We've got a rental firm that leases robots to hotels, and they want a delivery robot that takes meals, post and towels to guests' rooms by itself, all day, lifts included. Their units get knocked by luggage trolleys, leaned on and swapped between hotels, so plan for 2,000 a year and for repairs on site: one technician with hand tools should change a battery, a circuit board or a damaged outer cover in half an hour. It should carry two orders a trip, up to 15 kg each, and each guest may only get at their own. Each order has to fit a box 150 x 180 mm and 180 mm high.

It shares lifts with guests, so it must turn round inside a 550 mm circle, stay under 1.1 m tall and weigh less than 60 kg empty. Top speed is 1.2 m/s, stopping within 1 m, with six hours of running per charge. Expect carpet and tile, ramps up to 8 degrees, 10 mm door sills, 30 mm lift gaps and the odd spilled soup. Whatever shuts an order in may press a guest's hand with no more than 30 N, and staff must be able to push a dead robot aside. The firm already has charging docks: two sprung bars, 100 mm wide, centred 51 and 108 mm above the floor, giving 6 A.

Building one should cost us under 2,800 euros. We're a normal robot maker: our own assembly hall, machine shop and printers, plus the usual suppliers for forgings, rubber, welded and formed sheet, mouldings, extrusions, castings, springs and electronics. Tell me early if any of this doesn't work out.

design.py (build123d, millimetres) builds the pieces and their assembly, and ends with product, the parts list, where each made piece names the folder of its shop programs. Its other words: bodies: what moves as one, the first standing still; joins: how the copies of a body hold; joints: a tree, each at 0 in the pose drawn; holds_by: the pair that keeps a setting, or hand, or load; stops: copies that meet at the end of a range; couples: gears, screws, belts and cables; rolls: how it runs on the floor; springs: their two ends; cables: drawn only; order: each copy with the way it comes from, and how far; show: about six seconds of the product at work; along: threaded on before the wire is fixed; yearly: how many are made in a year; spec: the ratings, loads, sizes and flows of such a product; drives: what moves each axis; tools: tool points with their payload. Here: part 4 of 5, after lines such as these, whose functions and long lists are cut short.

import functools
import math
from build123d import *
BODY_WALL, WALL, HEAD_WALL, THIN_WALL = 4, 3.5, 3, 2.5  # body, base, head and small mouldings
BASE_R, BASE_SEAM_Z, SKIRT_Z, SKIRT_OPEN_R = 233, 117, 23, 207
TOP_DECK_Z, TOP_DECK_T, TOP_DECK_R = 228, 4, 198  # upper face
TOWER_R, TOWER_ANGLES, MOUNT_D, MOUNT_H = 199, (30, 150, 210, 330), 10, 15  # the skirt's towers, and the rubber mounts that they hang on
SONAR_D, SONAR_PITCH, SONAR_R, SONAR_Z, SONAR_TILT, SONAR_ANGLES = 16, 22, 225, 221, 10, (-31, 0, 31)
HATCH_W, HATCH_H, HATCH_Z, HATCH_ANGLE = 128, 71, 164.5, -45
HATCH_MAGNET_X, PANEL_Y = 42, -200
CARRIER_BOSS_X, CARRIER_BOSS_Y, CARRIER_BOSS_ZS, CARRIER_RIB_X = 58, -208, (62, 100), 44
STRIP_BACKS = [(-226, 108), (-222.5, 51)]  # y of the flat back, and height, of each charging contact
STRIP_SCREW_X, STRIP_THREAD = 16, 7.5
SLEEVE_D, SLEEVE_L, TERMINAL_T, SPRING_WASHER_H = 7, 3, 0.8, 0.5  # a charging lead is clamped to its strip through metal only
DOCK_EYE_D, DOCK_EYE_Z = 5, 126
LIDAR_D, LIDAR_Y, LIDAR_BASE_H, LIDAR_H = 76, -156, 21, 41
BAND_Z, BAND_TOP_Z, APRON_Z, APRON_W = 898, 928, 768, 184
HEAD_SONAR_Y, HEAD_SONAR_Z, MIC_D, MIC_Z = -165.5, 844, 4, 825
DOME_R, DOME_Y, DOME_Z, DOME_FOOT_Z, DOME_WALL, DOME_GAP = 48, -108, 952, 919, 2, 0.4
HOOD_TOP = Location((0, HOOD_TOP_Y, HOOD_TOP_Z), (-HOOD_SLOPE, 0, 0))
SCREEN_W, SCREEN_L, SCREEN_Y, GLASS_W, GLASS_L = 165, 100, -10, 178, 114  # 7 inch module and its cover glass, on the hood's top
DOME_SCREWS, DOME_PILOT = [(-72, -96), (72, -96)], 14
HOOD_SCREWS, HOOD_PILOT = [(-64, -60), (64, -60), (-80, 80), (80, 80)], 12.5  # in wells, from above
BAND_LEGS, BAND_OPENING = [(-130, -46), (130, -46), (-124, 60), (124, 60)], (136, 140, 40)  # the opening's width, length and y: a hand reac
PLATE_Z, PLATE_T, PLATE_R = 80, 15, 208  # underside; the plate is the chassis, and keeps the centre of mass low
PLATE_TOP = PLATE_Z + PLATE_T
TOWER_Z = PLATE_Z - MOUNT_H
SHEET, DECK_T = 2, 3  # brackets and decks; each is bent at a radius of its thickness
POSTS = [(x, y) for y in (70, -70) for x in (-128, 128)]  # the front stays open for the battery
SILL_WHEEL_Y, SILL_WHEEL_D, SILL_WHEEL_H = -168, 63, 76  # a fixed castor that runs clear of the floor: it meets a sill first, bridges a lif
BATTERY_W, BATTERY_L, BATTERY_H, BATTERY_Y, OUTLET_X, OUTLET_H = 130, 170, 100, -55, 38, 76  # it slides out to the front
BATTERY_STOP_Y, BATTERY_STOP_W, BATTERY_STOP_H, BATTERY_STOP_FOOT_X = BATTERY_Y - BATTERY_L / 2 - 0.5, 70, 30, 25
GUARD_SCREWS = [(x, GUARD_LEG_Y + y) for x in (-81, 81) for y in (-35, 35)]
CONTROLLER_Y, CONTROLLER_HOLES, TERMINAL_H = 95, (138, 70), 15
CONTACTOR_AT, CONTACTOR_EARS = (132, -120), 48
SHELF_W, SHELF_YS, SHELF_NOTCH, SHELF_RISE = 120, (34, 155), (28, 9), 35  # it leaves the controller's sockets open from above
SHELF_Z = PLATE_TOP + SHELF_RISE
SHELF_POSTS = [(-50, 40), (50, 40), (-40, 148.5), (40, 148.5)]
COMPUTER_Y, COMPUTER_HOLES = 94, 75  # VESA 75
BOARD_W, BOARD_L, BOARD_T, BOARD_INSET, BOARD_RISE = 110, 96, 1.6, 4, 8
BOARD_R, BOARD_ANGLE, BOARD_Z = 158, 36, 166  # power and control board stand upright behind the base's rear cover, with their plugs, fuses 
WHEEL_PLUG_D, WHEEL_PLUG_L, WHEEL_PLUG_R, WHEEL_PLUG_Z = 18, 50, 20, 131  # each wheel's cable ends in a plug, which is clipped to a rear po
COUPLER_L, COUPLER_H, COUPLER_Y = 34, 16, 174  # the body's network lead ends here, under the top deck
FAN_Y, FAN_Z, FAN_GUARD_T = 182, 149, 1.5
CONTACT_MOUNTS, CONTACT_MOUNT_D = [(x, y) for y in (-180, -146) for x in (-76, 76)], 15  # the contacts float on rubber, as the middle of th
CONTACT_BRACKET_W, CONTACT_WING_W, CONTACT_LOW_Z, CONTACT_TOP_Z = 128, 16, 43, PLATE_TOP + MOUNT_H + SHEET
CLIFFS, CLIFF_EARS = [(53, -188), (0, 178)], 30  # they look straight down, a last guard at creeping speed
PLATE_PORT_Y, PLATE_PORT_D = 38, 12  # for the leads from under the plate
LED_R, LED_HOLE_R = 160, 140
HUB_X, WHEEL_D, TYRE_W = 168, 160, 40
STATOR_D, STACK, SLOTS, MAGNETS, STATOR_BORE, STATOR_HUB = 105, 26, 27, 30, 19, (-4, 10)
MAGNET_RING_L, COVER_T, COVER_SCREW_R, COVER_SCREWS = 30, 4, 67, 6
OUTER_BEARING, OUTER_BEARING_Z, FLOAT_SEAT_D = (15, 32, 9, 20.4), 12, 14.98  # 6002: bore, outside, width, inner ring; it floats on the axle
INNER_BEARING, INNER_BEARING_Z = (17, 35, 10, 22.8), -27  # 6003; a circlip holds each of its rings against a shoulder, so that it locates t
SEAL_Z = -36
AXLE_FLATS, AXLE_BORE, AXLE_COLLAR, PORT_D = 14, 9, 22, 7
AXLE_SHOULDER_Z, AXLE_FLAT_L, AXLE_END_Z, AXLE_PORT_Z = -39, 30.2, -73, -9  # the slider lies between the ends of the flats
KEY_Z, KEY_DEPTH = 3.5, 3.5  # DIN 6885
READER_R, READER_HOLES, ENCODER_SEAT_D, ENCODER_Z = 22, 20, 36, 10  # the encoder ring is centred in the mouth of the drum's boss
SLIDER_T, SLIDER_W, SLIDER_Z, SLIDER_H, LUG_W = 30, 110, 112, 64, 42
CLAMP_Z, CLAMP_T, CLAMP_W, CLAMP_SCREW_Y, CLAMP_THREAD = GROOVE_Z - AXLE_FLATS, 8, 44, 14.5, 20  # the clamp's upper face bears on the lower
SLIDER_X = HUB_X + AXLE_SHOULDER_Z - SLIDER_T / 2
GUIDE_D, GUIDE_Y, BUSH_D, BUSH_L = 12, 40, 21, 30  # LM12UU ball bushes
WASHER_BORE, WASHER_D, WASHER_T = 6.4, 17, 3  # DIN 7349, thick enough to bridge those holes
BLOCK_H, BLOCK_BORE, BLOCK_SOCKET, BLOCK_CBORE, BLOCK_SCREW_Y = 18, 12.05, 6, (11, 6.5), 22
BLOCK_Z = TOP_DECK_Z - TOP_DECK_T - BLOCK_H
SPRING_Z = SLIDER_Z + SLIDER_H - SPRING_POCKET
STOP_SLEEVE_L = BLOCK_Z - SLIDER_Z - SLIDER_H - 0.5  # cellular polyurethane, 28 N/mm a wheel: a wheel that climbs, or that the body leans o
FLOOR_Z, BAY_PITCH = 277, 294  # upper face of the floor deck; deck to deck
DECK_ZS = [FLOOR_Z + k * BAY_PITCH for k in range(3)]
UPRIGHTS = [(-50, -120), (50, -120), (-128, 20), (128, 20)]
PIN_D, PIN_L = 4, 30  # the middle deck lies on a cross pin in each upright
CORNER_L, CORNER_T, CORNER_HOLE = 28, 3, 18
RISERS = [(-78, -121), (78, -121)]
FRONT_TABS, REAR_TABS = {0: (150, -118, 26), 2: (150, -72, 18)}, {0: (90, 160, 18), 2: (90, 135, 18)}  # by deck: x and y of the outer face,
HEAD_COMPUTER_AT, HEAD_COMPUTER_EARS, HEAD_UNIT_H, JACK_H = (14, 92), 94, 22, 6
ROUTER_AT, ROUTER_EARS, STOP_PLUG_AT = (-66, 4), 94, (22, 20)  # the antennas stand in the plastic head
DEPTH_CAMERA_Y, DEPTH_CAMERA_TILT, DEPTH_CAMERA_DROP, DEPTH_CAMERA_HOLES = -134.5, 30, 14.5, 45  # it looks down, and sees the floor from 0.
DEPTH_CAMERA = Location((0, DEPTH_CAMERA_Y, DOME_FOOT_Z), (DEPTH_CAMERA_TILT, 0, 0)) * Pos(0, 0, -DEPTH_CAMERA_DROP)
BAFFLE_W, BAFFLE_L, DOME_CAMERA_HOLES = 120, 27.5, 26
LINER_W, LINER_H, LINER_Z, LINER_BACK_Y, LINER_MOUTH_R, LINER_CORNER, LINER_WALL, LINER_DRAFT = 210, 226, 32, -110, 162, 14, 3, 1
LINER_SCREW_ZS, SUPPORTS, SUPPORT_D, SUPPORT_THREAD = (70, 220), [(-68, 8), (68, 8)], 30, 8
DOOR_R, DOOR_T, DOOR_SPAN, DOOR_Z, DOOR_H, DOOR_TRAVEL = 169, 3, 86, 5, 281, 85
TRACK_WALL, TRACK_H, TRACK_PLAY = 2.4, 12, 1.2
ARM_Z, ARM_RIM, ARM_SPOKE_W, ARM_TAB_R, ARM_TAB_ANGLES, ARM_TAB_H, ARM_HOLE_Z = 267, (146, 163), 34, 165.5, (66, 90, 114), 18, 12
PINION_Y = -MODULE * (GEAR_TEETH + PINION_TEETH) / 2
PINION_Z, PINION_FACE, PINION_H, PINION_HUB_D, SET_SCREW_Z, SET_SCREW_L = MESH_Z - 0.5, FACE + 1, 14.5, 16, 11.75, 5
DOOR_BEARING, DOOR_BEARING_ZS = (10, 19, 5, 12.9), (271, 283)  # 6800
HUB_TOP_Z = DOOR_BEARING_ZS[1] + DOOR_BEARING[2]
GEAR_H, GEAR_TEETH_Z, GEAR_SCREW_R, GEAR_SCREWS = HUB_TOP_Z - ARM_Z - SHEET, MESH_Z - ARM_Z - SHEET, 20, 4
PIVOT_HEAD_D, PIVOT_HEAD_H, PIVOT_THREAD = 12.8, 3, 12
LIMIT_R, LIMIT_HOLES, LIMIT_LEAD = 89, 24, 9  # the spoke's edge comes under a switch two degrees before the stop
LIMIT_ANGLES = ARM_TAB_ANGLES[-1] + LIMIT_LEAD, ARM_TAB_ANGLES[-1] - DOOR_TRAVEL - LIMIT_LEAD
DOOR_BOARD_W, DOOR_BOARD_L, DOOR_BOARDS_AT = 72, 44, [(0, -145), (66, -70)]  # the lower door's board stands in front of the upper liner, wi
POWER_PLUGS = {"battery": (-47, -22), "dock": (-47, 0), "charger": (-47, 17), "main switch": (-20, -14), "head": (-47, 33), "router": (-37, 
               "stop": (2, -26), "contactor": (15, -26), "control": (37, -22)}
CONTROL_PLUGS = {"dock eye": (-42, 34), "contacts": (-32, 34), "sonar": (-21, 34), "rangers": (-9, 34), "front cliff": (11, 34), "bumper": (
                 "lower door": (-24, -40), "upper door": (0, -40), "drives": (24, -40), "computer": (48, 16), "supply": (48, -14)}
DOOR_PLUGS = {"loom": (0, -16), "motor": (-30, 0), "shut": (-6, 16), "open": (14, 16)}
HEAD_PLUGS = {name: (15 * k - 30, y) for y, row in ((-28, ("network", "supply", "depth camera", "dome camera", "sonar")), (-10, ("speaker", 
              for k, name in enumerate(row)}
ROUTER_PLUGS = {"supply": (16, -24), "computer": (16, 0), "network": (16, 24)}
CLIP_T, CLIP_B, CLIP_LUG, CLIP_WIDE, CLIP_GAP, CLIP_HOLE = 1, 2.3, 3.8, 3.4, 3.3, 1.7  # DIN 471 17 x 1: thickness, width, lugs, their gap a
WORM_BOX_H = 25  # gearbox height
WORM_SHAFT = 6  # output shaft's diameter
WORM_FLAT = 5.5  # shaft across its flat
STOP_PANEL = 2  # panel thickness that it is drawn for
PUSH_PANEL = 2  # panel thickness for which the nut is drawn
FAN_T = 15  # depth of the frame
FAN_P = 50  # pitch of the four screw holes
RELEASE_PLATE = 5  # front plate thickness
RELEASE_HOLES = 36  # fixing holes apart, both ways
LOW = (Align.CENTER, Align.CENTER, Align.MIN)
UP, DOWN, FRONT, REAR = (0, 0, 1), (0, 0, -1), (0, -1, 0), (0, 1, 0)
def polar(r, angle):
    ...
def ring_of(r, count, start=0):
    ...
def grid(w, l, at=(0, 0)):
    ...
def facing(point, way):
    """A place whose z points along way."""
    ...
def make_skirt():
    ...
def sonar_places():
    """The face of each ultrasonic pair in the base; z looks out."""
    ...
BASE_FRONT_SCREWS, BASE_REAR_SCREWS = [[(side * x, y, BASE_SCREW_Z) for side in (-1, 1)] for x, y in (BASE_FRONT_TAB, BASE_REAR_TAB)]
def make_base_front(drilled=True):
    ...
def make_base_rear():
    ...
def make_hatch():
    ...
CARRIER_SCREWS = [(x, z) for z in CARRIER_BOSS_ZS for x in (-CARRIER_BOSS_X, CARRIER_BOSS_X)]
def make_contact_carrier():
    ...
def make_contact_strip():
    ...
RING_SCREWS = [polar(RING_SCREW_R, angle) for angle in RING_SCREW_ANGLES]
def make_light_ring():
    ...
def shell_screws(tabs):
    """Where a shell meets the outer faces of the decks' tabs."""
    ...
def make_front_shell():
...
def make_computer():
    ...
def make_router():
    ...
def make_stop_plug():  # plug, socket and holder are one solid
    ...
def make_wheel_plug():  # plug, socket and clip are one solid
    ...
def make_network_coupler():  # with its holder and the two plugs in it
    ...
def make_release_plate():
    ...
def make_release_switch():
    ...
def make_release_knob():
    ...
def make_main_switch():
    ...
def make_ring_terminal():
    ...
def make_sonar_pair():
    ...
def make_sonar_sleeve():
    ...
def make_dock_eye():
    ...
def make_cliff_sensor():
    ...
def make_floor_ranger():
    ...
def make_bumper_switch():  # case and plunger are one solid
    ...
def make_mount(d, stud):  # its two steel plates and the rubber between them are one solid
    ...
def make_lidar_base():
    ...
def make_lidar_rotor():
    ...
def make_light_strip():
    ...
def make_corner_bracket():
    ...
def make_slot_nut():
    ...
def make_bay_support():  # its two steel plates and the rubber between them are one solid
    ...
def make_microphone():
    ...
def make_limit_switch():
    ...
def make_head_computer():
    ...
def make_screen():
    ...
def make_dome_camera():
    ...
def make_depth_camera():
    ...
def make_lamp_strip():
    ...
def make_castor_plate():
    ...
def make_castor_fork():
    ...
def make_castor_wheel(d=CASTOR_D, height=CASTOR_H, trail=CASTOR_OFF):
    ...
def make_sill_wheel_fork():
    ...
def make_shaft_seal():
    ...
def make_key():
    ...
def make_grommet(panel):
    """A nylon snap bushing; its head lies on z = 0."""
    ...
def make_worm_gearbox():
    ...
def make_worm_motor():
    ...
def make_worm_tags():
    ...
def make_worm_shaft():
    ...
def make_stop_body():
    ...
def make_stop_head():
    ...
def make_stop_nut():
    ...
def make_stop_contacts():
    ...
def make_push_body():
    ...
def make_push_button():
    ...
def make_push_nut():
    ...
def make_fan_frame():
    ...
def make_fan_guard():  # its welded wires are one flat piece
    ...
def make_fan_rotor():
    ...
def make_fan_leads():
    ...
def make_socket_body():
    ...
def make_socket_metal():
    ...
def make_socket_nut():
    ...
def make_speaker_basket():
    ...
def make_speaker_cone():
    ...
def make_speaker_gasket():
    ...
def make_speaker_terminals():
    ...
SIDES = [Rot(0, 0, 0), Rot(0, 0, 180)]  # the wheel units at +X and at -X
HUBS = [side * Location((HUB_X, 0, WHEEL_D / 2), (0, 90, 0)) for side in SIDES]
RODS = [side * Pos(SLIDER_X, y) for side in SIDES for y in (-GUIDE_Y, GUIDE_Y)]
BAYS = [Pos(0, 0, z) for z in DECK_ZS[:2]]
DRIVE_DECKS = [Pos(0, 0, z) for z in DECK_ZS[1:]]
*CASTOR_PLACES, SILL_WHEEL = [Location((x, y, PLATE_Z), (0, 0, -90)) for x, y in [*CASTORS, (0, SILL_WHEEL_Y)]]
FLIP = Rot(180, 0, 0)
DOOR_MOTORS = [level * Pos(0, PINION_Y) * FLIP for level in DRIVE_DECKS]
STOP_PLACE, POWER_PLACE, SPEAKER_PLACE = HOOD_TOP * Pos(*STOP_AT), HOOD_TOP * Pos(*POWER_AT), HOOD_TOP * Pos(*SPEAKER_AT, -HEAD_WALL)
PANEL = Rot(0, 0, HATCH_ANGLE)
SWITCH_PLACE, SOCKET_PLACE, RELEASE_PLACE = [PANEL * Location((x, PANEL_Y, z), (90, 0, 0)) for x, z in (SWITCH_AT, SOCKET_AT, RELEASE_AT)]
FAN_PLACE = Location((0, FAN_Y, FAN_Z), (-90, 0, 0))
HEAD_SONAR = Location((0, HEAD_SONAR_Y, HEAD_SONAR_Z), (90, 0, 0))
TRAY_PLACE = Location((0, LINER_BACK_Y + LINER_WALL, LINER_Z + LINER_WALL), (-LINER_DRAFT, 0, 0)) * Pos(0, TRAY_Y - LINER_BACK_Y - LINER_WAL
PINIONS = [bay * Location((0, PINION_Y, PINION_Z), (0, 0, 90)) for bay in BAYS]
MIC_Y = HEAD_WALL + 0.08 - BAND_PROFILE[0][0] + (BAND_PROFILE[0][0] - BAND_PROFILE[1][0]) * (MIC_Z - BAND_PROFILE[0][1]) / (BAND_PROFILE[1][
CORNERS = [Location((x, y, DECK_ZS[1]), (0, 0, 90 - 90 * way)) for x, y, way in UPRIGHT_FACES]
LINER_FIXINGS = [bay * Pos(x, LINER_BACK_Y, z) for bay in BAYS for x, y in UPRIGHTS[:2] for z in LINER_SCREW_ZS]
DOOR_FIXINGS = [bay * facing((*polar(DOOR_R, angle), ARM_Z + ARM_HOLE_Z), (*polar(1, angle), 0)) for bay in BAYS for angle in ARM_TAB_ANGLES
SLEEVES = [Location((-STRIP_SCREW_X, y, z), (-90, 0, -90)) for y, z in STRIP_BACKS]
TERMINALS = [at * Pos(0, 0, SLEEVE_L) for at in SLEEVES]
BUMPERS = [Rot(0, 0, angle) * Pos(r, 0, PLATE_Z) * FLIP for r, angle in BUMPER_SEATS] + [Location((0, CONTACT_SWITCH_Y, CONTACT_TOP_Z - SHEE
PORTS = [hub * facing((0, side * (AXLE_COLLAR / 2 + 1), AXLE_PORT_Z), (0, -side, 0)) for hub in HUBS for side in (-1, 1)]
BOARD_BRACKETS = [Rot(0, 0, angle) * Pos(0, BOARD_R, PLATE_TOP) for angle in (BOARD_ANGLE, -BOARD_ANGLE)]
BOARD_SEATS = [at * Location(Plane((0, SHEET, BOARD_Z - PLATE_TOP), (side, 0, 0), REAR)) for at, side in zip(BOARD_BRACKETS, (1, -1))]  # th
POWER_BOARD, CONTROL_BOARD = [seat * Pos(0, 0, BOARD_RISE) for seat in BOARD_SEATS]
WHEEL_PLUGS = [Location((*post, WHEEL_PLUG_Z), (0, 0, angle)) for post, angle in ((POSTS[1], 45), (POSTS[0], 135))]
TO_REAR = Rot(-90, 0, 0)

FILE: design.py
def on(points, z, down=False):
    """Places at a height; a screw there has its head up, or down."""
    return [Location((x, y, z), (180 * down, 0, 0)) for x, y in points]


BOARD_FEET = [seat * at for seat in BOARD_SEATS for at in on(BOARD_HOLES, 0)] + [place for posts, z in zip(DOOR_BOARD_POSTS, DECK_ZS[1:]) for place in on(posts, z)]

SCREWS = {  # size and places; machine screws and set screws are set with thread locker, but those that touch plastic have a dry nylon patch instead, and those in lock nuts or charging terminals have neither
    "Castor screw": ("ISO7380 M6x12", on(CASTOR_SCREWS, PLATE_Z - 2, True)),
    "Post screw": ("ISO4762 M6x25", on(POSTS, PLATE_Z, True)),
    "Guide foot screw": ("ISO4762 M6x16", on(GUIDES, PLATE_Z - WASHER_T, True)),
    "Clamp screw": ("ISO4762 M6x25", [side * at for side in SIDES for at in on([(SLIDER_X, -CLAMP_SCREW_Y), (SLIDER_X, CLAMP_SCREW_Y)], CLAMP_Z - CLAMP_T, True)]),
    "Guide screw": ("ISO4762 M6x16", on(GUIDES, BLOCK_Z + BLOCK_H - BLOCK_CBORE[1])),
    "Deck screw": ("ISO4762 M6x16", on(POSTS + BLOCK_SCREWS, TOP_DECK_Z)),
    "Cover screw": ("ISO7380 M4x10", [hub * at for hub in HUBS for at in on(ring_of(COVER_SCREW_R, COVER_SCREWS), COVER_Z, True)]),
    "Reader screw": ("ISO7380 M3x6", [hub * Pos(READER_R, side * READER_HOLES / 2, 4) for hub in HUBS for side in (-1, 1)]),
    "Chassis screw": ("ISO7380 M4x8", on(GUARD_SCREWS + CONTROLLER_SCREWS + CONTACTOR_SCREWS + BATTERY_STOP_FEET + PANEL_FEET + FAN_FEET + BOARD_BRACKET_FEET, PLATE_TOP + SHEET)),
    "Cliff screw": ("ISO7380 M4x8", on(CLIFF_SCREWS, PLATE_Z - 2, True)),
    "Bumper screw": ("ISO7380 M4x8", on(BUMPER_SCREWS, PLATE_Z - 2, True) + on(CONTACT_SWITCH_SCREWS, CONTACT_TOP_Z - SHEET - 2, True)),
    "Mount screw": ("ISO7380 M4x6", on(CONTACT_MOUNTS, CONTACT_TOP_Z)),
    "Release screw": ("ISO7380 M4x12", [RELEASE_PLACE * at for at in on(grid(RELEASE_HOLES, RELEASE_HOLES), RELEASE_PLATE / 2)]),
    "Ranger screw": ("ISO7380 M3x8", on(RANGER_SCREWS, FLOOR_Z)),
    "Computer screw": ("ISO7380 M4x8", on(COMPUTER_SCREWS, SHELF_Z, True)),
    "Shelf screw": ("ISO7380 M4x8", on(SHELF_POSTS, SHELF_Z + SHEET)),
    "Router screw": ("ISO7380 M4x8", on(ROUTER_SCREWS, DECK_ZS[2] + 2)),
    "Fan screw": ("ISO7380 M4x25", [FAN_PLACE * at for at in on(grid(FAN_P, FAN_P), FAN_T + FAN_GUARD_T)]),
    "Board screw": ("ISO7380 M3x6", [foot * Pos(0, 0, BOARD_RISE + BOARD_T) for foot in BOARD_FEET]),
    "Lidar screw": ("ISO7380 M3x8", on(LIDAR_SCREWS, TOP_DECK_Z - TOP_DECK_T, True)),
    "Strip screw": ("ISO7380 M4x8", [facing((STRIP_SCREW_X, y + THIN_WALL, z), REAR) for y, z in STRIP_BACKS]),
    "Terminal screw": ("ISO7380 M4x10", [at * Pos(0, 0, TERMINAL_T + SPRING_WASHER_H) for at in TERMINALS]),
    "Carrier screw": ("TAPPING 4.2x16", [facing((x, CARRIER_BOSS_Y + SHEET, z), REAR) for x, z in CARRIER_SCREWS]),
    "Skirt screw": ("ISO7380 M4x6", on(SKIRT_SCREWS, TOWER_Z - THIN_WALL, True)),
    "Base front screw": ("TAPPING 4.2x16", [facing((x, y + TOP_DECK_T, z), REAR) for x, y, z in BASE_FRONT_SCREWS]),
    "Base rear screw": ("ISO7380 M4x8", [facing((x, y + 3, z), REAR) for x, y, z in BASE_REAR_SCREWS]),
    "Support screw": ("ISO7380 M8x10", [bay * at for bay in BAYS for at in on(SUPPORTS, -DECK_T, True)]),
    "Ring screw": ("ISO7380 M4x8", on(RING_SCREWS, TOP_DECK_Z + THIN_WALL)),
    "Neck bolt": ("ISO4017 M6x60", on(NECK_BOLTS, FLOOR_Z)),  # a spanner reaches them under the lower liner, and the body lifts off whole
    "Upright screw": ("ISO7380 M5x16", on(UPRIGHTS, FLOOR_Z - DECK_T, True) + on(UPRIGHTS, DECK_ZS[2])),
    "Corner screw": ("ISO7380 M5x8", on(CORNER_SCREWS, DECK_ZS[1] + CORNER_T) + [at * Pos(0, CORNER_T, CORNER_HOLE) * TO_REAR for at in CORNERS]),
    "Liner screw": ("ISO7380 M5x8", [at * Pos(0, LINER_WALL) * TO_REAR for at in LINER_FIXINGS]),
    "Track screw": ("ISO7380 M4x8", [bay * at for bay in BAYS for at in on(TRACK_HOLES, TRACK_WALL)]),
    "Door screw": ("ISO7380 M4x12", DOOR_FIXINGS),
    "Gear screw": ("TAPPING 4.2x13", [bay * at for bay in BAYS for at in on(ring_of(GEAR_SCREW_R, GEAR_SCREWS), ARM_Z, True)]),
    "Pivot screw": ("ISO7380 M6x12", [level * Pos(0, 0, WASHER_T) for level in DRIVE_DECKS]),
    "Motor screw": ("ISO7380 M3x6", [level * at for level in DRIVE_DECKS for at in on(MOTOR_SCREWS, -DECK_T, True)]),
    "Limit screw": ("ISO7380 M3x8", [level * at for level in DRIVE_DECKS for at in on(LIMIT_SCREWS, 0)]),
    "Head computer screw": ("ISO7380 M4x8", on(HEAD_COMPUTER_SCREWS, DECK_ZS[2] + 2)),
    "Camera screw": ("ISO7380 M3x6", on([(side * DOME_CAMERA_HOLES / 2, DOME_Y) for side in (-1, 1)], DOME_FOOT_Z - SHEET, True)
                     + [DEPTH_CAMERA * facing((side * DEPTH_CAMERA_HOLES / 2, SHEET, 0), REAR) for side in (-1, 1)]),
    "Dome screw": ("TAPPING 4.2x16", on(DOME_SCREWS, DOME_FOOT_Z - SHEET, True)),
    "Hood screw": ("TAPPING 4.2x13", on(HOOD_SCREWS, BAND_TOP_Z + THIN_WALL)),
    "Leg screw": ("ISO7380 M4x8", on(BAND_LEGS, DECK_ZS[2] + THIN_WALL)),
    "Front shell screw": ("TAPPING 4.2x16", [facing((x, y + DECK_T, z), REAR) for x, y, z in shell_screws(FRONT_TABS)]),
    "Rear shell screw": ("ISO7380 M4x8", [facing((x, y + 3, z), REAR) for x, y, z in shell_screws(REAR_TABS)]),
}


REAR_TAB_NUTS = [facing((x, y - DECK_T, z), FRONT) for x, y, z in shell_screws(REAR_TABS)]
CLINCH_NUTS = {  # by thread: each nut's sheet and place
    thread: [(sheet, place) for sheet, places in sheets.items() for place in places] for thread, sheets in {
        3: {f"Board bracket-{k}": [seat * at for at in on(BOARD_HOLES, -SHEET, True)] for k, seat in enumerate(BOARD_SEATS, 1)},
        4: {"Fan bracket-1": [FAN_PLACE * at for at in on(grid(FAN_P, FAN_P), -SHEET, True)], "Contact bracket-1": on(CONTACT_SWITCH_SCREWS, CONTACT_TOP_Z),
            "Floor deck-1": on(TRACK_HOLES, DECK_ZS[0] - DECK_T, True) + REAR_TAB_NUTS[:2], "Middle deck-1": on(TRACK_HOLES, DECK_ZS[1] - DECK_T, True),
            "Head deck-1": on(BAND_LEGS + HEAD_COMPUTER_SCREWS + ROUTER_SCREWS, DECK_ZS[2] - DECK_T, True) + REAR_TAB_NUTS[2:]},
        5: {"Middle deck-1": on(CORNER_SCREWS, DECK_ZS[1] - DECK_T, True)},
        6: {"Top deck-1": on(NECK_BOLTS, TOP_DECK_Z - TOP_DECK_T, True)},
    }.items()}


def each(places, piece):
    return [place * piece for place in places]


def screws(name):
    size, places = SCREWS[name]
    return each(places, make_hexagon_screw(size) if size.startswith("ISO4017") else make_screw(size))


def clinch_nuts(thread):
    return each([place for sheet, place in CLINCH_NUTS[thread]], make_clinch_nut(thread))


if __name__ == "__main__":
    assembly = Compound(children=[
        Location() * make_base_plate(),  # Base plate-1
        *each(CASTOR_PLACES, make_castor_plate()),  # Castor plate
        *each(CASTOR_PLACES, make_castor_fork()),  # Castor fork
        *each(CASTOR_PLACES, make_castor_wheel()),  # Castor wheel
        SILL_WHEEL * make_sill_wheel_fork(),  # Sill wheel fork-1
        SILL_WHEEL * make_castor_wheel(SILL_WHEEL_D, SILL_WHEEL_H, 0),  # Sill wheel-1

        *each(on(POSTS, PLATE_TOP), make_chassis_post()),  # Chassis post
        *each([rod * Pos(0, 0, PLATE_TOP) for rod in RODS], make_guide()),  # Guide
        *each(on(GUIDES, PLATE_Z, True), tube(WASHER_BORE, WASHER_D, WASHER_T)),  # Guide washer
        *each([rod * Pos(0, 0, PLATE_TOP) for rod in RODS], make_stop_washer()),  # Stop washer
        *each([rod * Pos(0, 0, BLOCK_Z - STOP_SLEEVE_L) for rod in RODS], make_stop_sleeve()),  # Stop sleeve
        *each([side * Pos(SLIDER_X, 0, SPRING_Z) for side in SIDES], make_spring()),  # Spring
        *each([side * Pos(SLIDER_X, 0, BLOCK_Z) for side in SIDES], make_upper_block()),  # Upper block
        *each([side * Pos(SLIDER_X, 0) for side in SIDES], make_slider()),  # Slider
        *each([rod * Pos(0, 0, z) for rod in RODS for z in (SLIDER_Z + SLIDER_H - BUSH_L, SLIDER_Z)], make_bush()),  # Bush
        *each(HUBS, make_axle()),  # Axle
        *each([hub * Location((STATOR_BORE / 2 - KEY_DEPTH, 0, KEY_Z), (0, 90, 0)) for hub in HUBS], make_key()),  # Key
        *each(PORTS, tube(PORT_D - 1.4, PORT_D + 0.2, 7.5)),  # Port sleeve
        *each(HUBS, make_stator()),  # Stator
        *each(HUBS, make_winding()),  # Winding
        *each(HUBS, make_magnet_ring()),  # Magnet ring
        *each(HUBS, make_encoder_reader()),  # Encoder reader
        *each([hub * Pos(0, 0, ENCODER_Z) for hub in HUBS], make_encoder_ring()),  # Encoder ring
        *each(HUBS, make_drum()),  # Drum
        *each(HUBS, make_motor_cover()),  # Motor cover
        *each(HUBS, make_tyre()),  # Tyre
        *each([hub * Pos(0, 0, OUTER_BEARING_Z) for hub in HUBS], make_inner_ring(OUTER_BEARING)),  # Drum bearing inner
        *each([hub * Pos(0, 0, OUTER_BEARING_Z) for hub in HUBS], make_outer_ring(OUTER_BEARING)),  # Drum bearing outer
        *each([hub * Pos(0, 0, INNER_BEARING_Z) for hub in HUBS], make_inner_ring(INNER_BEARING)),  # Cover bearing inner
        *each([hub * Pos(0, 0, INNER_BEARING_Z) for hub in HUBS], make_outer_ring(INNER_BEARING)),  # Cover bearing outer
        *each([hub * Pos(0, 0, INNER_BEARING_Z - CLIP_T) for hub in HUBS], make_shaft_circlip()),  # Shaft circlip
        *each([hub * Pos(0, 0, COLLAR_Z) for hub in HUBS], make_bore_circlip()),  # Bore circlip
        *each([hub * Pos(0, 0, SEAL_Z) for hub in HUBS], make_shaft_seal()),  # Shaft seal
        *each([hub * Pos(0, 0, FLOAT_Z) for hub in HUBS], make_wave_washer()),  # Wave washer
        *each([side * Pos(SLIDER_X, 0, CLAMP_Z - CLAMP_T) for side in SIDES], make_axle_clamp()),  # Axle clamp
        Pos(0, BATTERY_Y, PLATE_TOP) * make_battery(),  # Battery-1
        *each(on([(0, BATTERY_Y + y) for y in (-55, 55)], PLATE_TOP + BATTERY_H), case(110, 30, 8.5, corner=1)),  # Battery pad
        Location() * make_battery_guard(),  # Battery guard-1
        Location((0, BATTERY_STOP_Y, PLATE_TOP), (0, 0, 180)) * make_battery_stop(),  # Battery stop-1
        Pos(0, CONTROLLER_Y, PLATE_TOP) * make_motor_controller(),  # Motor controller-1
        Pos(*CONTACTOR_AT, PLATE_TOP) * make_contactor(),  # Contactor-1
        *each(on(SHELF_POSTS, PLATE_TOP), make_standoff(4, SHELF_RISE)),  # Lower standoff
        Pos(0, 0, SHELF_Z) * make_shelf(),  # Shelf-1
        Pos(0, COMPUTER_Y, SHELF_Z + SHEET) * make_computer(),  # Computer-1
        *each(BOARD_BRACKETS, make_board_bracket()),  # Board bracket
        *each(BOARD_FEET, make_standoff(3, BOARD_RISE)),  # Board standoff
        POWER_BOARD * make_power_board(),  # Power board-1
        CONTROL_BOARD * make_control_board(),  # Control board-1
        *each(WHEEL_PLUGS, make_wheel_plug()),  # Wheel plug
        Location((0, FAN_Y, PLATE_TOP), (0, 0, 180)) * make_fan_bracket(),  # Fan bracket-1
        FAN_PLACE * make_fan_frame(),  # Fan-1
        FAN_PLACE * make_fan_rotor(),  # Fan rotor-1
        FAN_PLACE * make_fan_leads(),  # Fan leads-1
        FAN_PLACE * Pos(0, 0, FAN_T) * make_fan_guard(),  # Fan guard-1
        PANEL * Pos(0, PANEL_Y, PLATE_TOP) * make_service_panel(),  # Service panel-1
        SWITCH_PLACE * make_main_switch(),  # Main switch-1
        SOCKET_PLACE * make_socket_body(),  # Charge socket-1
        SOCKET_PLACE * make_socket_metal(),  # Socket contacts-1
        SOCKET_PLACE * make_socket_nut(),  # Socket nut-1
        RELEASE_PLACE * make_release_switch(),  # Release switch-1
        RELEASE_PLACE * make_release_plate(),  # Release plate-1
        RELEASE_PLACE * make_release_knob(),  # Release knob-1
        *each(on(CONTACT_MOUNTS, PLATE_TOP + MOUNT_H, True), make_mount(CONTACT_MOUNT_D, 10)),  # Contact mount
        Location((0, CARRIER_BOSS_Y, CONTACT_TOP_Z), (0, 180, 0)) * make_contact_bracket(),  # Contact bracket-1
        Location() * make_contact_carrier(),  # Contact carrier-1
        *each([Pos(0, y, z) for y, z in STRIP_BACKS], make_contact_strip()),  # Contact strip
        *each(SLEEVES, tube(4.3, SLEEVE_D, SLEEVE_L)),  # Contact sleeve
        *each(TERMINALS, make_ring_terminal()),  # Ring terminal
        *each([at * Pos(0, 0, TERMINAL_T) for at in TERMINALS], tube(4.3, 9, SPRING_WASHER_H)),  # Terminal washer
        *each(on(CLIFFS, PLATE_Z, True), make_cliff_sensor()),  # Cliff sensor
        *each(BUMPERS, make_bumper_switch()),  # Bumper switch
        Pos(0, PLATE_PORT_Y, PLATE_Z - 1) * tube(PLATE_PORT_D - 2, PLATE_PORT_D + 0.2, PLATE_T + 2),  # Plate sleeve-1
        *each(on(SKIRT_SCREWS, TOWER_Z), make_mount(MOUNT_D, 6)),  # Skirt mount
        Location() * make_top_deck(),  # Top deck-1
        *each(on(NECKS + [(0, LED_HOLE_R)], TOP_DECK_Z), make_grommet(TOP_DECK_T)),  # Top deck grommet
        Pos(0, COUPLER_Y, TOP_DECK_Z - TOP_DECK_T) * FLIP * make_network_coupler(),  # Network coupler-1
        Pos(0, LIDAR_Y, TOP_DECK_Z) * make_lidar_base(),  # Lidar base-1
        Pos(0, LIDAR_Y, TOP_DECK_Z) * make_lidar_rotor(),  # Lidar rotor-1
        Pos(0, 0, TOP_DECK_Z) * make_light_strip(),  # Light strip-1
        Location() * make_skirt(),  # Skirt-1
        Location() * make_base_front(),  # Base front-1
        Location() * make_base_rear(),  # Base rear-1
        *each([*sonar_places(), HEAD_SONAR], make_sonar_pair()),  # Sonar pair
        *each([at * Pos(side * SONAR_PITCH / 2, 0) for at in (*sonar_places(), HEAD_SONAR) for side in (-1, 1)], make_sonar_sleeve()),  # Sonar sleeve
        facing((0, 0.3 - BASE_R, DOCK_EYE_Z), FRONT) * make_dock_eye(),  # Dock receiver-1
        PANEL * make_hatch(),  # Hatch-1
        *each([PANEL * facing((x, PANEL_Y, HATCH_Z), FRONT) for x in (-HATCH_MAGNET_X, HATCH_MAGNET_X)], Cylinder(4, 3, align=LOW)),  # Hatch magnet
        Location() * make_light_ring(),  # Light ring-1
        *each([Pos(0, 0, TOP_DECK_Z) * at for at in NECK_PLACES], make_neck_post()),  # Neck post
        Pos(0, 0, DECK_ZS[0] - DECK_T) * make_floor_deck(),  # Floor deck-1
        Pos(0, 0, DECK_ZS[1] - DECK_T) * make_middle_deck(),  # Middle deck-1
        Pos(0, 0, DECK_ZS[2] - DECK_T) * make_head_deck(),  # Head deck-1
        *each(on(NECKS, FLOOR_Z) + on(RISERS, DECK_ZS[1]) + on(RISERS, DECK_ZS[2]), make_grommet(DECK_T)),  # Grommet
        *each(on(UPRIGHTS, FLOOR_Z), make_upright()),  # Upright
        *each([facing((x - PIN_L / 2, y, FLOOR_Z + PIN_Z), (1, 0, 0)) for x, y in UPRIGHTS], make_deck_pin()),  # Deck pin
        *each(RANGER_PLACES, make_floor_ranger()),  # Floor ranger
        *each(CORNERS, make_corner_bracket()),  # Corner bracket
        *each(LINER_FIXINGS + [at * Pos(0, 0, CORNER_HOLE) for at in CORNERS], make_slot_nut()),  # Slot nut
        *each([bay * at for bay in BAYS for at in on(SUPPORTS, 0)], make_bay_support()),  # Bay support
        *each(BAYS, make_liner()),  # Liner
        *each(BAYS, make_sill()),  # Sill
        *each([bay * TRAY_PLACE for bay in BAYS], make_tray()),  # Tray
        *each(BAYS, make_track()),  # Track
        *each(BAYS, make_door()),  # Door
        *each([bay * Pos(0, 0, ARM_Z) for bay in BAYS], make_door_arm()),  # Door arm
        *each([at * Pos(0, 0, ARM_TAB_R - SHEET - DOOR_R) * FLIP for at in DOOR_FIXINGS], make_nut(4, 7, 5)),  # Door nut
        *each([bay * Pos(0, 0, ARM_Z + SHEET) for bay in BAYS], make_door_gear()),  # Door gear
        *each([bay * Pos(0, 0, z) for bay in BAYS for z in DOOR_BEARING_ZS], make_inner_ring(DOOR_BEARING)),  # Door bearing inner
        *each([bay * Pos(0, 0, z) for bay in BAYS for z in DOOR_BEARING_ZS], make_outer_ring(DOOR_BEARING)),  # Door bearing outer
        *each([bay * Pos(0, 0, DOOR_BEARING_ZS[0]) for bay in BAYS], make_pivot()),  # Pivot
        *each([bay * Pos(0, 0, DOOR_BEARING_ZS[0] + DOOR_BEARING[2]) for bay in BAYS], tube(10.1, PIVOT_HEAD_D, DOOR_BEARING_ZS[1] - DOOR_BEARING_ZS[0] - DOOR_BEARING[2])),  # Bearing spacer
        *each([bay * Pos(0, 0, HUB_TOP_Z) for bay in BAYS], tube(10.1, PIVOT_HEAD_D, BAY_PITCH - DECK_T - HUB_TOP_Z)),  # Pivot spacer
        *each(DRIVE_DECKS, tube(WASHER_BORE, WASHER_D, WASHER_T)),  # Pivot washer
        *each(DOOR_MOTORS, make_worm_gearbox()),  # Door gearbox
        *each(DOOR_MOTORS, make_worm_motor()),  # Door motor
        *each(DOOR_MOTORS, make_worm_tags()),  # Motor tags
        *each(DOOR_MOTORS, make_worm_shaft()),  # Motor shaft
        *each(PINIONS, make_pinion()),  # Pinion
        *each([at * facing((0, WORM_SHAFT / 2 - WORM_FLAT - SET_SCREW_L, SET_SCREW_Z), FRONT) for at in PINIONS], make_set_screw()),  # Set screw
        *each([level * Rot(0, 0, angle) * Pos(LIMIT_R, 0, -DECK_T) for level in DRIVE_DECKS for angle in LIMIT_ANGLES], make_limit_switch()),  # Limit switch
        *each([level * Pos(*at, BOARD_RISE) for level, at in zip(DRIVE_DECKS, DOOR_BOARDS_AT)], make_door_board()),  # Door board
        Pos(*HEAD_COMPUTER_AT, DECK_ZS[2]) * make_head_computer(),  # Head computer-1
        Pos(*ROUTER_AT, DECK_ZS[2]) * make_router(),  # Router-1
        Pos(*STOP_PLUG_AT, DECK_ZS[2]) * make_stop_plug(),  # Stop plug-1
        Location() * make_head_band(),  # Head band-1
        Location() * make_window(),  # Window-1
        Location() * make_lamp_strip(),  # Lamp strip-1
        facing((0, MIC_Y, MIC_Z), FRONT) * make_microphone(),  # Microphone-1
        Location() * make_dome(),  # Dome-1
        Location() * make_camera_bracket(),  # Camera bracket-1
        Pos(0, DOME_Y, DOME_FOOT_Z) * make_dome_camera(),  # Dome camera-1
        DEPTH_CAMERA * make_depth_camera(),  # Depth camera-1
        Location() * make_hood(),  # Hood-1
        HOOD_TOP * Pos(0, SCREEN_Y) * make_screen(),  # Screen-1
        SPEAKER_PLACE * make_speaker_basket(),  # Speaker-1
        SPEAKER_PLACE * make_speaker_cone(),  # Speaker cone-1
        SPEAKER_PLACE * make_speaker_gasket(),  # Speaker gasket-1
        SPEAKER_PLACE * make_speaker_terminals(),  # Speaker terminals-1
        STOP_PLACE * make_stop_body(),  # Stop button-1
        STOP_PLACE * make_stop_head(),  # Stop button head-1
        STOP_PLACE * Pos(0, 0, STOP_PANEL - HEAD_WALL) * make_stop_nut(),  # Stop button nut-1
        STOP_PLACE * make_stop_contacts(),  # Stop button contacts-1
        POWER_PLACE * make_push_body(),  # Power button-1
        POWER_PLACE * make_push_button(),  # Power button cap-1
        POWER_PLACE * Pos(0, 0, PUSH_PANEL - HEAD_WALL) * make_push_nut(),  # Power button nut-1
        Location() * make_front_shell(),  # Front shell-1
        Location() * make_rear_shell(),  # Rear shell-1
        *clinch_nuts(3),  # Clinch nut M3
        *clinch_nuts(4),  # Clinch nut M4
        *clinch_nuts(5),  # Clinch nut M5
        *clinch_nuts(6),  # Clinch nut M6
        *screws("Castor screw"),  # Castor screw
        *screws("Post screw"),  # Post screw
        *screws("Guide foot screw"),  # Guide foot screw
        *screws("Clamp screw"),  # Clamp screw
        *screws("Guide screw"),  # Guide screw
        *screws("Deck screw"),  # Deck screw
        *screws("Cover screw"),  # Cover screw
        *screws("Reader screw"),  # Reader screw
        *screws("Chassis screw"),  # Chassis screw
        *screws("Cliff screw"),  # Cliff screw
        *screws("Bumper screw"),  # Bumper screw
        *screws("Mount screw"),  # Mount screw
        *screws("Release screw"),  # Release screw
        *screws("Ranger screw"),  # Ranger screw
        *screws("Computer screw"),  # Computer screw
        *screws("Shelf screw"),  # Shelf screw
        *screws("Router screw"),  # Router screw
        *screws("Fan screw"),  # Fan screw
        *screws("Board screw"),  # Board screw
        *screws("Lidar screw"),  # Lidar screw
        *screws("Strip screw"),  # Strip screw
        *screws("Terminal screw"),  # Terminal screw
        *screws("Carrier screw"),  # Carrier screw
        *screws("Skirt screw"),  # Skirt screw
        *screws("Base front screw"),  # Base front screw
        *screws("Base rear screw"),  # Base rear screw
        *screws("Support screw"),  # Support screw
        *screws("Ring screw"),  # Ring screw
        *screws("Neck bolt"),  # Neck bolt
        *screws("Upright screw"),  # Upright screw
        *screws("Corner screw"),  # Corner screw
        *screws("Liner screw"),  # Liner screw
        *screws("Track screw"),  # Track screw
        *screws("Door screw"),  # Door screw
        *screws("Gear screw"),  # Gear screw
        *screws("Pivot screw"),  # Pivot screw
        *screws("Motor screw"),  # Motor screw
        *screws("Limit screw"),  # Limit screw
        *screws("Head computer screw"),  # Head computer screw
        *screws("Camera screw"),  # Camera screw
        *screws("Dome screw"),  # Dome screw
        *screws("Hood screw"),  # Hood screw
        *screws("Leg screw"),  # Leg screw
        *screws("Front shell screw"),  # Front shell screw
        *screws("Rear shell screw"),  # Rear shell screw
    ])


# ---------------------------------------------------------------- product

def names(piece, first=1, last=None):
    """The names of a piece's copies; of a screw's, all of them unless a last one is given."""
    return [f"{piece}-{k}" for k in range(first, (last or len(SCREWS[piece][1])) + 1)]


def share(piece, k, count):
    """The copies that belong to the kth wheel or bay."""
    return names(piece, (k - 1) * count + 1, k * count)


def put(copies, way=UP, travel=40):
    return {"put": [copies] if isinstance(copies, str) else copies, "from": list(way), "travel": travel}


def group(name, first, *steps):
    return {"group": name, "steps": [{"put": [first] if isinstance(first, str) else first}, *steps]}


def z_of(place, sign=1):
    return tuple(round(sign * v, 4) for v in place.z_axis.direction)


CLINCHED = [(f"Clinch nut M{thread}-{k}", sheet, place) for thread, nuts in CLINCH_NUTS.items() for k, (sheet, place) in enumerate(nuts, 1)]


def clinch_steps(host):
    """Presses a sheet's nuts in, side by side."""
    ways = {}
    for nut, sheet, place in CLINCHED:
        if sheet == host:
            ways.setdefault(z_of(place), []).append(nut)
    return [put(nuts, way, 12) for way, nuts in ways.items()]


def support_steps(k):
    """The buffers under bay k, on its deck."""
    return [put(share("Bay support", k, 2)), put(share("Support screw", k, 2), DOWN)] if k <= len(BAYS) else []


def wheel_steps(k):
    out, back = z_of(HUBS[k - 1]), z_of(HUBS[k - 1], -1)
    return [
        group(f"drum {k}", f"Drum-{k}", put([f"Drum bearing inner-{k}", f"Drum bearing outer-{k}"], back, 50), put(f"Encoder ring-{k}", back), put(f"Magnet ring-{k}", back, 50), put(f"Tyre-{k}", out, 50)),
        group(f"cover {k}", f"Motor cover-{k}", put([f"Cover bearing inner-{k}", f"Cover bearing outer-{k}"], out), put(f"Bore circlip-{k}", out)),
        group(f"slider {k}", f"Slider-{k}", put(share("Bush", k, 4)[::2]), put(share("Bush", k, 4)[1::2], DOWN)),
        group(f"wheel unit {k}", f"Axle-{k}", put(f"Key-{k}", DOWN, 20), *[put(f"Port sleeve-{n}", z_of(PORTS[n - 1], -1), 20) for n in (2 * k - 1, 2 * k)],
              put([f"Stator-{k}", f"Winding-{k}"], out, 50), put(f"Encoder reader-{k}", out), put(share("Reader screw", k, 2), out), put(f"Wave washer-{k}", out),
              put(f"@drum {k}", out, 60), put(f"@cover {k}", back, 75), put(share("Cover screw", k, COVER_SCREWS), back, 20), put(f"Shaft circlip-{k}", back, 60), put(f"Shaft seal-{k}", back, 60),
              put(f"@slider {k}", UP, 100), put(f"Axle clamp-{k}", DOWN, 80), put(share("Clamp screw", k, 2), DOWN, 80)),
        put(f"@wheel unit {k}", UP, 230)]


def bay_steps(k, deck_name):
    """The track and liner of bay k, then the deck above it with the door and its drive."""
    inner, outer = share("Door bearing inner", k, 2), share("Door bearing outer", k, 2)
    return [
        put(f"Track-{k}", UP, 620), put(share("Track screw", k, 4)), put(share("Slot nut", k, 4)[::2], UP, 600), put(share("Slot nut", k, 4)[1::2], UP, 600),
        group(f"liner {k}", f"Liner-{k}", put(f"Sill-{k}", REAR)), put(f"@liner {k}", UP, 600), put(share("Liner screw", k, 4), REAR),
        {"put": [f"Tray-{k}"], "path": [[0, 0, 20], [0, 320, 0]]},
        group(f"door {k}", f"Door gear-{k}", put([inner[0], outer[0]], DOWN), put(f"Bearing spacer-{k}"), put([inner[1], outer[1]]), put(f"Door arm-{k}", DOWN), put(share("Gear screw", k, GEAR_SCREWS), DOWN),
              put(f"Door-{k}", REAR, 60), *[put(screw, (*polar(1, angle), 0), 20) for screw, angle in zip(share("Door screw", k, 3), ARM_TAB_ANGLES)],
              *[put(nut, (*polar(-1, angle), 0), 12) for nut, angle in zip(share("Door nut", k, 3), ARM_TAB_ANGLES)], put(f"Pivot-{k}", DOWN), put(f"Pivot spacer-{k}")),
        group(f"deck {k}", deck_name, *clinch_steps(deck_name), *support_steps(k + 1), put(names("Grommet", 2 * k + 2, 2 * k + 3)),
              put([f"{part}-{k}" for part in ("Door gearbox", "Door motor", "Motor tags", "Motor shaft")]), put(share("Motor screw", k, 4), DOWN), put(f"Pinion-{k}", DOWN), put(f"Set screw-{k}", (1, 0, 0), 10),
              put(share("Limit switch", k, 2), DOWN), put(share("Limit screw", k, 4)), put(share("Board standoff", k + 2, 4)), put(f"Door board-{k}"), put(share("Board screw", k + 2, 4)),
              put(f"@door {k}", DOWN), put(f"Pivot washer-{k}"), put(f"Pivot screw-{k}")),
        *[put(f"Deck pin-{n}", (math.copysign(1, x), 0, 0)) for n, (x, y) in enumerate(UPRIGHTS, 1) if k == 1],
        put(f"@deck {k}", UP, 620)]


def sonar_steps(k, place, aside):
    """An ultrasonic pair goes into its sleeves from inside."""
    inward = Vector(z_of(place, -1))
    return [put(share("Sonar sleeve", k, 2), z_of(place), 20), {"put": [f"Sonar pair-{k}"], "path": [list(inward * 9.5), aside]}]


ORDER = [
    {"put": ["Base plate-1"]},
    *[put([f"Castor plate-{k}", f"Castor fork-{k}", f"Castor wheel-{k}"], DOWN) for k in range(1, 5)],
    {"put": names("Castor screw", 1, 16), "path": [[0, 0, -22], [0, -20, 0], [0, 0, -60]]}, put(["Sill wheel fork-1", "Sill wheel-1"], DOWN), put(names("Castor screw", 17), DOWN, 80),
    put("Plate sleeve-1"), put(names("Cliff sensor", 1, 2) + names("Bumper switch", 1, 3), DOWN), put(names("Cliff screw") + names("Bumper screw", 1, 6), DOWN), put(names("Skirt mount", 1, len(TOWER_ANGLES)), DOWN),
    put(names("Chassis post", 1, len(POSTS)) + names("Guide", 1, 4)), put(names("Guide washer", 1, 4), DOWN), put(names("Post screw") + names("Guide foot screw"), DOWN), put(names("Stop washer", 1, 4), UP, 150),
    *wheel_steps(1), *wheel_steps(2),
    put(names("Stop sleeve", 1, 4), UP, 80), put(names("Spring", 1, 2), UP, 90), put(names("Upper block", 1, 2)), put(names("Guide screw")),
    put("Battery guard-1", UP, 160), put(names("Chassis screw", 1, 4), UP, 160), group("battery", "Battery-1", put(names("Battery pad", 1, 2))), put("@battery", FRONT, 260), put("Battery stop-1", FRONT, 80),
    put("Motor controller-1", UP, 160), put("Contactor-1", UP, 160), put(names("Chassis screw", 5, 12), UP, 160),
    group("panel", "Service panel-1", put("Main switch-1", z_of(SWITCH_PLACE)), put(["Charge socket-1", "Socket contacts-1"], z_of(SOCKET_PLACE)), put("Socket nut-1", z_of(SOCKET_PLACE, -1), 20),
          put("Release switch-1", z_of(RELEASE_PLACE, -1)), put(["Release plate-1", "Release knob-1"], z_of(RELEASE_PLACE)), put(names("Release screw"), z_of(RELEASE_PLACE))), put("@panel", UP, 160),
    *[step for name in ("Fan bracket-1", "Board bracket-1", "Board bracket-2") for step in (group(name.lower(), name, *clinch_steps(name)), put(f"@{name.lower()}", UP, 160))],
    put(names("Chassis screw", 13), UP, 160),
    group("contact bracket", "Contact bracket-1", *clinch_steps("Contact bracket-1"), put("Bumper switch-4", DOWN, 80), put(names("Bumper screw", 7), DOWN)),
    group("contacts", "Contact carrier-1", put(names("Contact strip", 1, 2), FRONT), put(names("Contact sleeve", 1, 2), REAR), put(names("Ring terminal", 1, 2), REAR), put(names("Terminal washer", 1, 2), REAR),
          put(names("Strip screw") + names("Terminal screw"), REAR), put("@contact bracket", REAR), put(names("Carrier screw"), REAR)),
    put(names("Contact mount", 1, len(CONTACT_MOUNTS))), put("@contacts", FRONT, 90), put(names("Mount screw")),
    put(["Fan-1", "Fan rotor-1", "Fan leads-1"], REAR), put("Fan guard-1", REAR), put(names("Fan screw"), REAR),
    put(names("Lower standoff", 1, 4)), group("computer shelf", "Shelf-1", put("Computer-1"), put(names("Computer screw"), DOWN)), put("@computer shelf", UP, 120), put(names("Shelf screw"), UP, 60),

    put(names("Wheel plug", 1, 2), UP, 110),
    group("top deck", "Top deck-1", *clinch_steps("Top deck-1"), put(names("Top deck grommet", 1, 4)), put(["Lidar base-1", "Lidar rotor-1"], FRONT, 100), put(names("Lidar screw"), DOWN), put("Light strip-1"),
          put("Network coupler-1", DOWN)),
    put("@top deck"), put(names("Deck screw")), put("Skirt-1", DOWN, 130), put(names("Skirt screw"), DOWN, 60),
    put("Light ring-1", UP, 50), put(names("Ring screw")),
    put(names("Neck post", 1, 3), UP, 50),
    group("frame", "Floor deck-1", *clinch_steps("Floor deck-1"), *support_steps(1), put(names("Grommet", 1, 3)), put(names("Floor ranger", 1, len(RANGER_PLACES)), DOWN), put(names("Ranger screw")),
          put(names("Upright", 1, 4)), put(names("Upright screw", 1, 4), DOWN)),
    put("@frame"), put(names("Neck bolt"), UP, 70),
    *bay_steps(1, "Middle deck-1"),
    put(names("Slot nut", 9, 12), UP, 300), put(names("Corner bracket", 1, 4), UP, 300), put(names("Corner screw", 1, 4), UP, 12), put(names("Corner screw", 5, 6), FRONT), put(names("Corner screw", 7, 8), REAR),
    *bay_steps(2, "Head deck-1"),
    put(names("Upright screw", 5, 8)), put(["Head computer-1", "Router-1", "Stop plug-1"]), put(names("Head computer screw") + names("Router screw")),
    group("cameras", "Camera bracket-1", put("Depth camera-1", tuple(round(-v, 4) for v in DEPTH_CAMERA.y_axis.direction)),
          put(names("Camera screw", 3, 4), z_of(SCREWS["Camera screw"][1][2]), 10), put("Dome camera-1"), put(names("Camera screw", 1, 2), DOWN)),
    group("head", "Head band-1", put("Dome-1", DOWN, 240), {"put": ["Lamp strip-1"], "path": [[0, 4, 0], [0, 0, -180]]}, {"put": ["Window-1"], "path": [[0, 1, 0], [0, 0, -150]]},
          put("@cameras", DOWN, 230), put(names("Dome screw"), DOWN), *sonar_steps(4, HEAD_SONAR, [0, 0, -100]), put("Microphone-1", REAR)),
    put("@head", UP, 240), put(names("Leg screw"), UP, 150),
    group("hood", "Hood-1", put("Screen-1", z_of(HOOD_TOP)), put(["Speaker-1", "Speaker cone-1", "Speaker gasket-1", "Speaker terminals-1"], z_of(HOOD_TOP, -1)),
          put(["Stop button-1", "Stop button head-1"], z_of(HOOD_TOP), 50), put(["Power button-1", "Power button cap-1"], z_of(HOOD_TOP), 45),
          put(["Stop button nut-1", "Power button nut-1"], z_of(HOOD_TOP, -1), 45), put("Stop button contacts-1", z_of(HOOD_TOP, -1))),
    put("@hood", UP, 90), put(names("Hood screw"), UP, 80),
    put("Front shell-1", FRONT, 230), put(names("Front shell screw"), REAR, 300),
    put("Rear shell-1", REAR, 230), put(names("Rear shell screw"), REAR, 50),
    *[put(copies, z_of(seat)) for k, (board, seat) in enumerate(zip(("Power board-1", "Control board-1"), BOARD_SEATS), 1) for copies in (share("Board standoff", k, 4), board, share("Board screw", k, 4))],
    group("base front", "Base front-1", *[step for k, place in enumerate(sonar_places(), 1) for step in sonar_steps(k, place, [0, 0, -130])], put("Dock receiver-1", REAR)),
    put("@base front", FRONT, 250), put(names("Base front screw"), REAR, 250), put("Base rear-1", REAR, 250), put(names("Base rear screw"), REAR, 40),
    group("hatch", "Hatch-1", put(names("Hatch magnet", 1, 2), z_of(SWITCH_PLACE, -1))), put("@hatch", z_of(SWITCH_PLACE), 50),
]

# Where cables end
OUTLET_Y, OUTLET_Z, STUD_Z, PORT_Z = BATTERY_Y - BATTERY_L / 2 - 6, PLATE_TOP + OUTLET_H, PLATE_TOP + 48, SHELF_Z + SHEET + 16
TERMINAL_Y, TERMINAL_Z, SENSOR_Z, JACK_Z = CONTROLLER_Y - 26, PLATE_TOP + TERMINAL_H, PLATE_Z - 6, DECK_ZS[2] + HEAD_UNIT_H + JACK_H - 2
LOOM_Z, COUPLER_Z = TOP_DECK_Z - TOP_DECK_T - 4.5, TOP_DECK_Z - TOP_DECK_T - COUPLER_H / 2  # the boards' leads pass over their top edges


def cable(d, *corners, moving=None, finish="black rubber"):
    """A cable through corners, each rounded to three diameters; moving: the body that carries its first points, and how many."""
    points, through = [Vector(*p) for p in corners], []
    for k, at in enumerate(points):
        body = moving[0] if moving and k < moving[1] else "frame"
        ways = [(b - a).normalized() for a, b in zip(points[max(k - 1, 0):k + 1], points[max(k - 1, 0) + 1:k + 2])]
        if len(ways) == 1:
            through.append([body, at, ways[0]])
        else:
            lead = min(3.1 * d * math.tan(math.radians(ways[0].get_angle(ways[1])) / 2), (at - points[k - 1]).length / 2.05 * (1 + (k == 1)), (points[k + 1] - at).length / 2.05 * (1 + (k == len(points) - 2)))
            through += [[body, at - ways[0] * lead, ways[0]], [body, at + ways[1] * lead, ways[1]]]
    return {"d": d, "finish": finish, "through": [[body, [round(v, 2) for v in at], [round(v, 3) for v in way]] for body, at, way in through]}


def plug(board, at, lane, out, back):
    """A cable's way out of a plug on an upright board, up to a lane over the top edge, and back behind the board."""
    top = (LOOM_Z - BOARD_Z) * board.y_axis.direction.Z
    return at_place(board, (*at, BOARD_T + 8), (*at, out), (lane, top, out), (lane, top, -back))


def power(name, lane, out, back=30, aside=0):
    return plug(POWER_BOARD, (POWER_PLUGS[name][0], POWER_PLUGS[name][1] + aside), lane, out, back)


def control(name, out, lane=None, back=30, aside=0):
    x, y = CONTROL_PLUGS[name]
    return plug(CONTROL_BOARD, (x + aside, y), x + aside if lane is None else lane, out, back)


def riser(neck, side, dx, dy, low, top):
    """From under the top deck through a neck post, under the lower bay and up beside a front upright."""
    (nx, ny), (rx, ry) = NECKS[neck], RISERS[side]
    return [(nx + dx, ny + dy, low), (nx + dx, ny + dy, FLOOR_Z + 18 + dy), (rx + dx, ry + dy, FLOOR_Z + 18 + dy), (rx + dx, ry + dy, top)]


def at_place(place, *points):
    return [tuple((place * Pos(*p)).position) for p in points]


def jack(at, plug_at, z):
    """A cable's way from height z down into a socket in the head."""
    return [(at[0] + plug_at[0], at[1] + plug_at[1], height) for height in (z, JACK_Z)]


def head_port(name, z):
    return jack(HEAD_COMPUTER_AT, HEAD_PLUGS[name], z)


def router_port(name, z):
    return jack(ROUTER_AT, ROUTER_PLUGS[name], z)


def under_plate(name, dx, dy, top, aside=0):
    """From a plug on the control board down through the base plate."""
    return [*control(name, 17.5, aside=aside), (dx, PLATE_PORT_Y + dy, top), (dx, PLATE_PORT_Y + dy, SENSOR_Z - 3)]


def wheel_cables(k, body):
    """Three phase leads of 1 mm2, the Hall lead and the encoder lead meet in the axle, and go on as one cable, with a loop for the suspension, to the wheel's plug; another leads on to the controller."""
    side, hub, joint_z = 3 - 2 * k, HUBS[k - 1], -24
    end = lambda *zs: at_place(WHEEL_PLUGS[k - 1], *[(WHEEL_PLUG_R, 0, z) for z in zs])
    from_winding = lambda way, x, dz: at_place(hub, (x, way * 36.2, -16), (x, way * 29, -16), (x, way * 23, AXLE_PORT_Z + dz), (x, way * (1.5 - dz), AXLE_PORT_Z + dz), (x, way * (1.5 - dz), joint_z))
    return [*[cable(1.8, *from_winding(-1, x, dz), moving=(body, 5), finish=f"{colour} plastic") for x, dz, colour in ((-1.8, 0, "yellow"), (0, 0.6, "green"), (1.8, 0, "blue"))],
            cable(2.4, *from_winding(1, -1.3, 0.6), moving=(body, 5), finish="grey plastic"),
            cable(2, *at_place(hub, (READER_R - 5, 6, 5.8), (READER_R - 7, 21, 5.8), (1.2, 23, 5.8), (1.2, 23, AXLE_PORT_Z), (1.2, 1.5, AXLE_PORT_Z), (1.2, 1.5, joint_z)), moving=(body, 6), finish="black plastic"),
            cable(8, *at_place(hub, (0, 0, joint_z)), (side * 73, 0, WHEEL_D / 2), (side * 73, -25, 186), (side * 73, 32, 186), (side * 90, 85, 203), *end(WHEEL_PLUG_L + 26, WHEEL_PLUG_L), moving=(body, 2)),
            cable(8, *end(0, -27), (side * 88, 88, TERMINAL_Z - 2))]


def bumper_cable(k):
    side = 2 * k - 3
    return cable(2, *under_plate("bumper", side * 3.3, 0, 195 + 1.5 * side, -2 * side), (side * 12, -70, SENSOR_Z), (side * 122, -88, SENSOR_Z), *at_place(BUMPERS[k - 1], (-25, 0, 6), (-12, 0, 6)),
                 finish="yellow plastic")


def door_cables(k):
    z, (bx, by) = DECK_ZS[k] + BOARD_RISE + BOARD_T + 4, DOOR_BOARDS_AT[k - 1]
    shut, opened = [polar(LIMIT_R, angle) for angle in LIMIT_ANGLES]
    end = lambda name, dx, dy: (bx + DOOR_PLUGS[name][0] + dx, by + DOOR_PLUGS[name][1] + dy, z)
    loom = [*control(("lower door", "upper door")[k - 1], 23, 6 * k - 9), (76 - 6 * k, 70, 208), *riser(2, 1, 9 - 6 * k, -2, 208, z)]
    if k == 1:  # the leads come from under the upper liner, between the front uprights
        return [cable(4, *loom, (66, -102, z), (24, -100, z), end("loom", 24, 0), end("loom", 4, 0)),
                *[cable(1.6, end("motor", lead, 4), end("motor", lead, 47 + 2 * lead), (-80 + 3 * lead, by + 47 + 2 * lead, z), (-80 + 3 * lead, PINION_Y - 8 * lead, z),
                        (-70.5, PINION_Y - 8 * lead, DECK_ZS[k] + WORM_BOX_H / 2), finish=finish) for lead, finish in ((1, "red plastic"), (-1, "black plastic"))],
                cable(3, (*shut, DECK_ZS[k] + 1), (*shut, z), (-30, 54, z), (-28, -20, z), (20, -24, z), (20, -92, z), end("shut", 0, 25), end("shut", 0, 3), finish="grey plastic"),
                cable(3, (*opened, DECK_ZS[k] + 1), (*opened, z), (90, 5, z), (80, -26, z), (36, -58, z), (36, -84, z), end("open", 0, 23), end("open", 0, 3), finish="grey plastic")]
    return [cable(4, *loom, end("loom", 0, -16), end("loom", 0, -4)),
            *[cable(1.6, end("motor", -4, lead), end("motor", -15 + lead, lead), (21 + lead, -44 + 2 * lead, z), (-80 - 3 * lead, -44 + 2 * lead, z), (-80 - 3 * lead, PINION_Y - 8 * lead, z),
                    (-70.5, PINION_Y - 8 * lead, DECK_ZS[k] + WORM_BOX_H / 2), finish=finish) for lead, finish in ((1, "red plastic"), (-1, "black plastic"))],
            cable(3, (*shut, DECK_ZS[k] + 1), (*shut, z), (-30, 54, z), (-28, -20, z), end("shut", 0, 30), end("shut", 0, 3), finish="grey plastic"),
            cable(3, (*opened, DECK_ZS[k] + 1), (*opened, z), (90, 5, z), end("open", 0, 28), end("open", 0, 3), finish="grey plastic")]
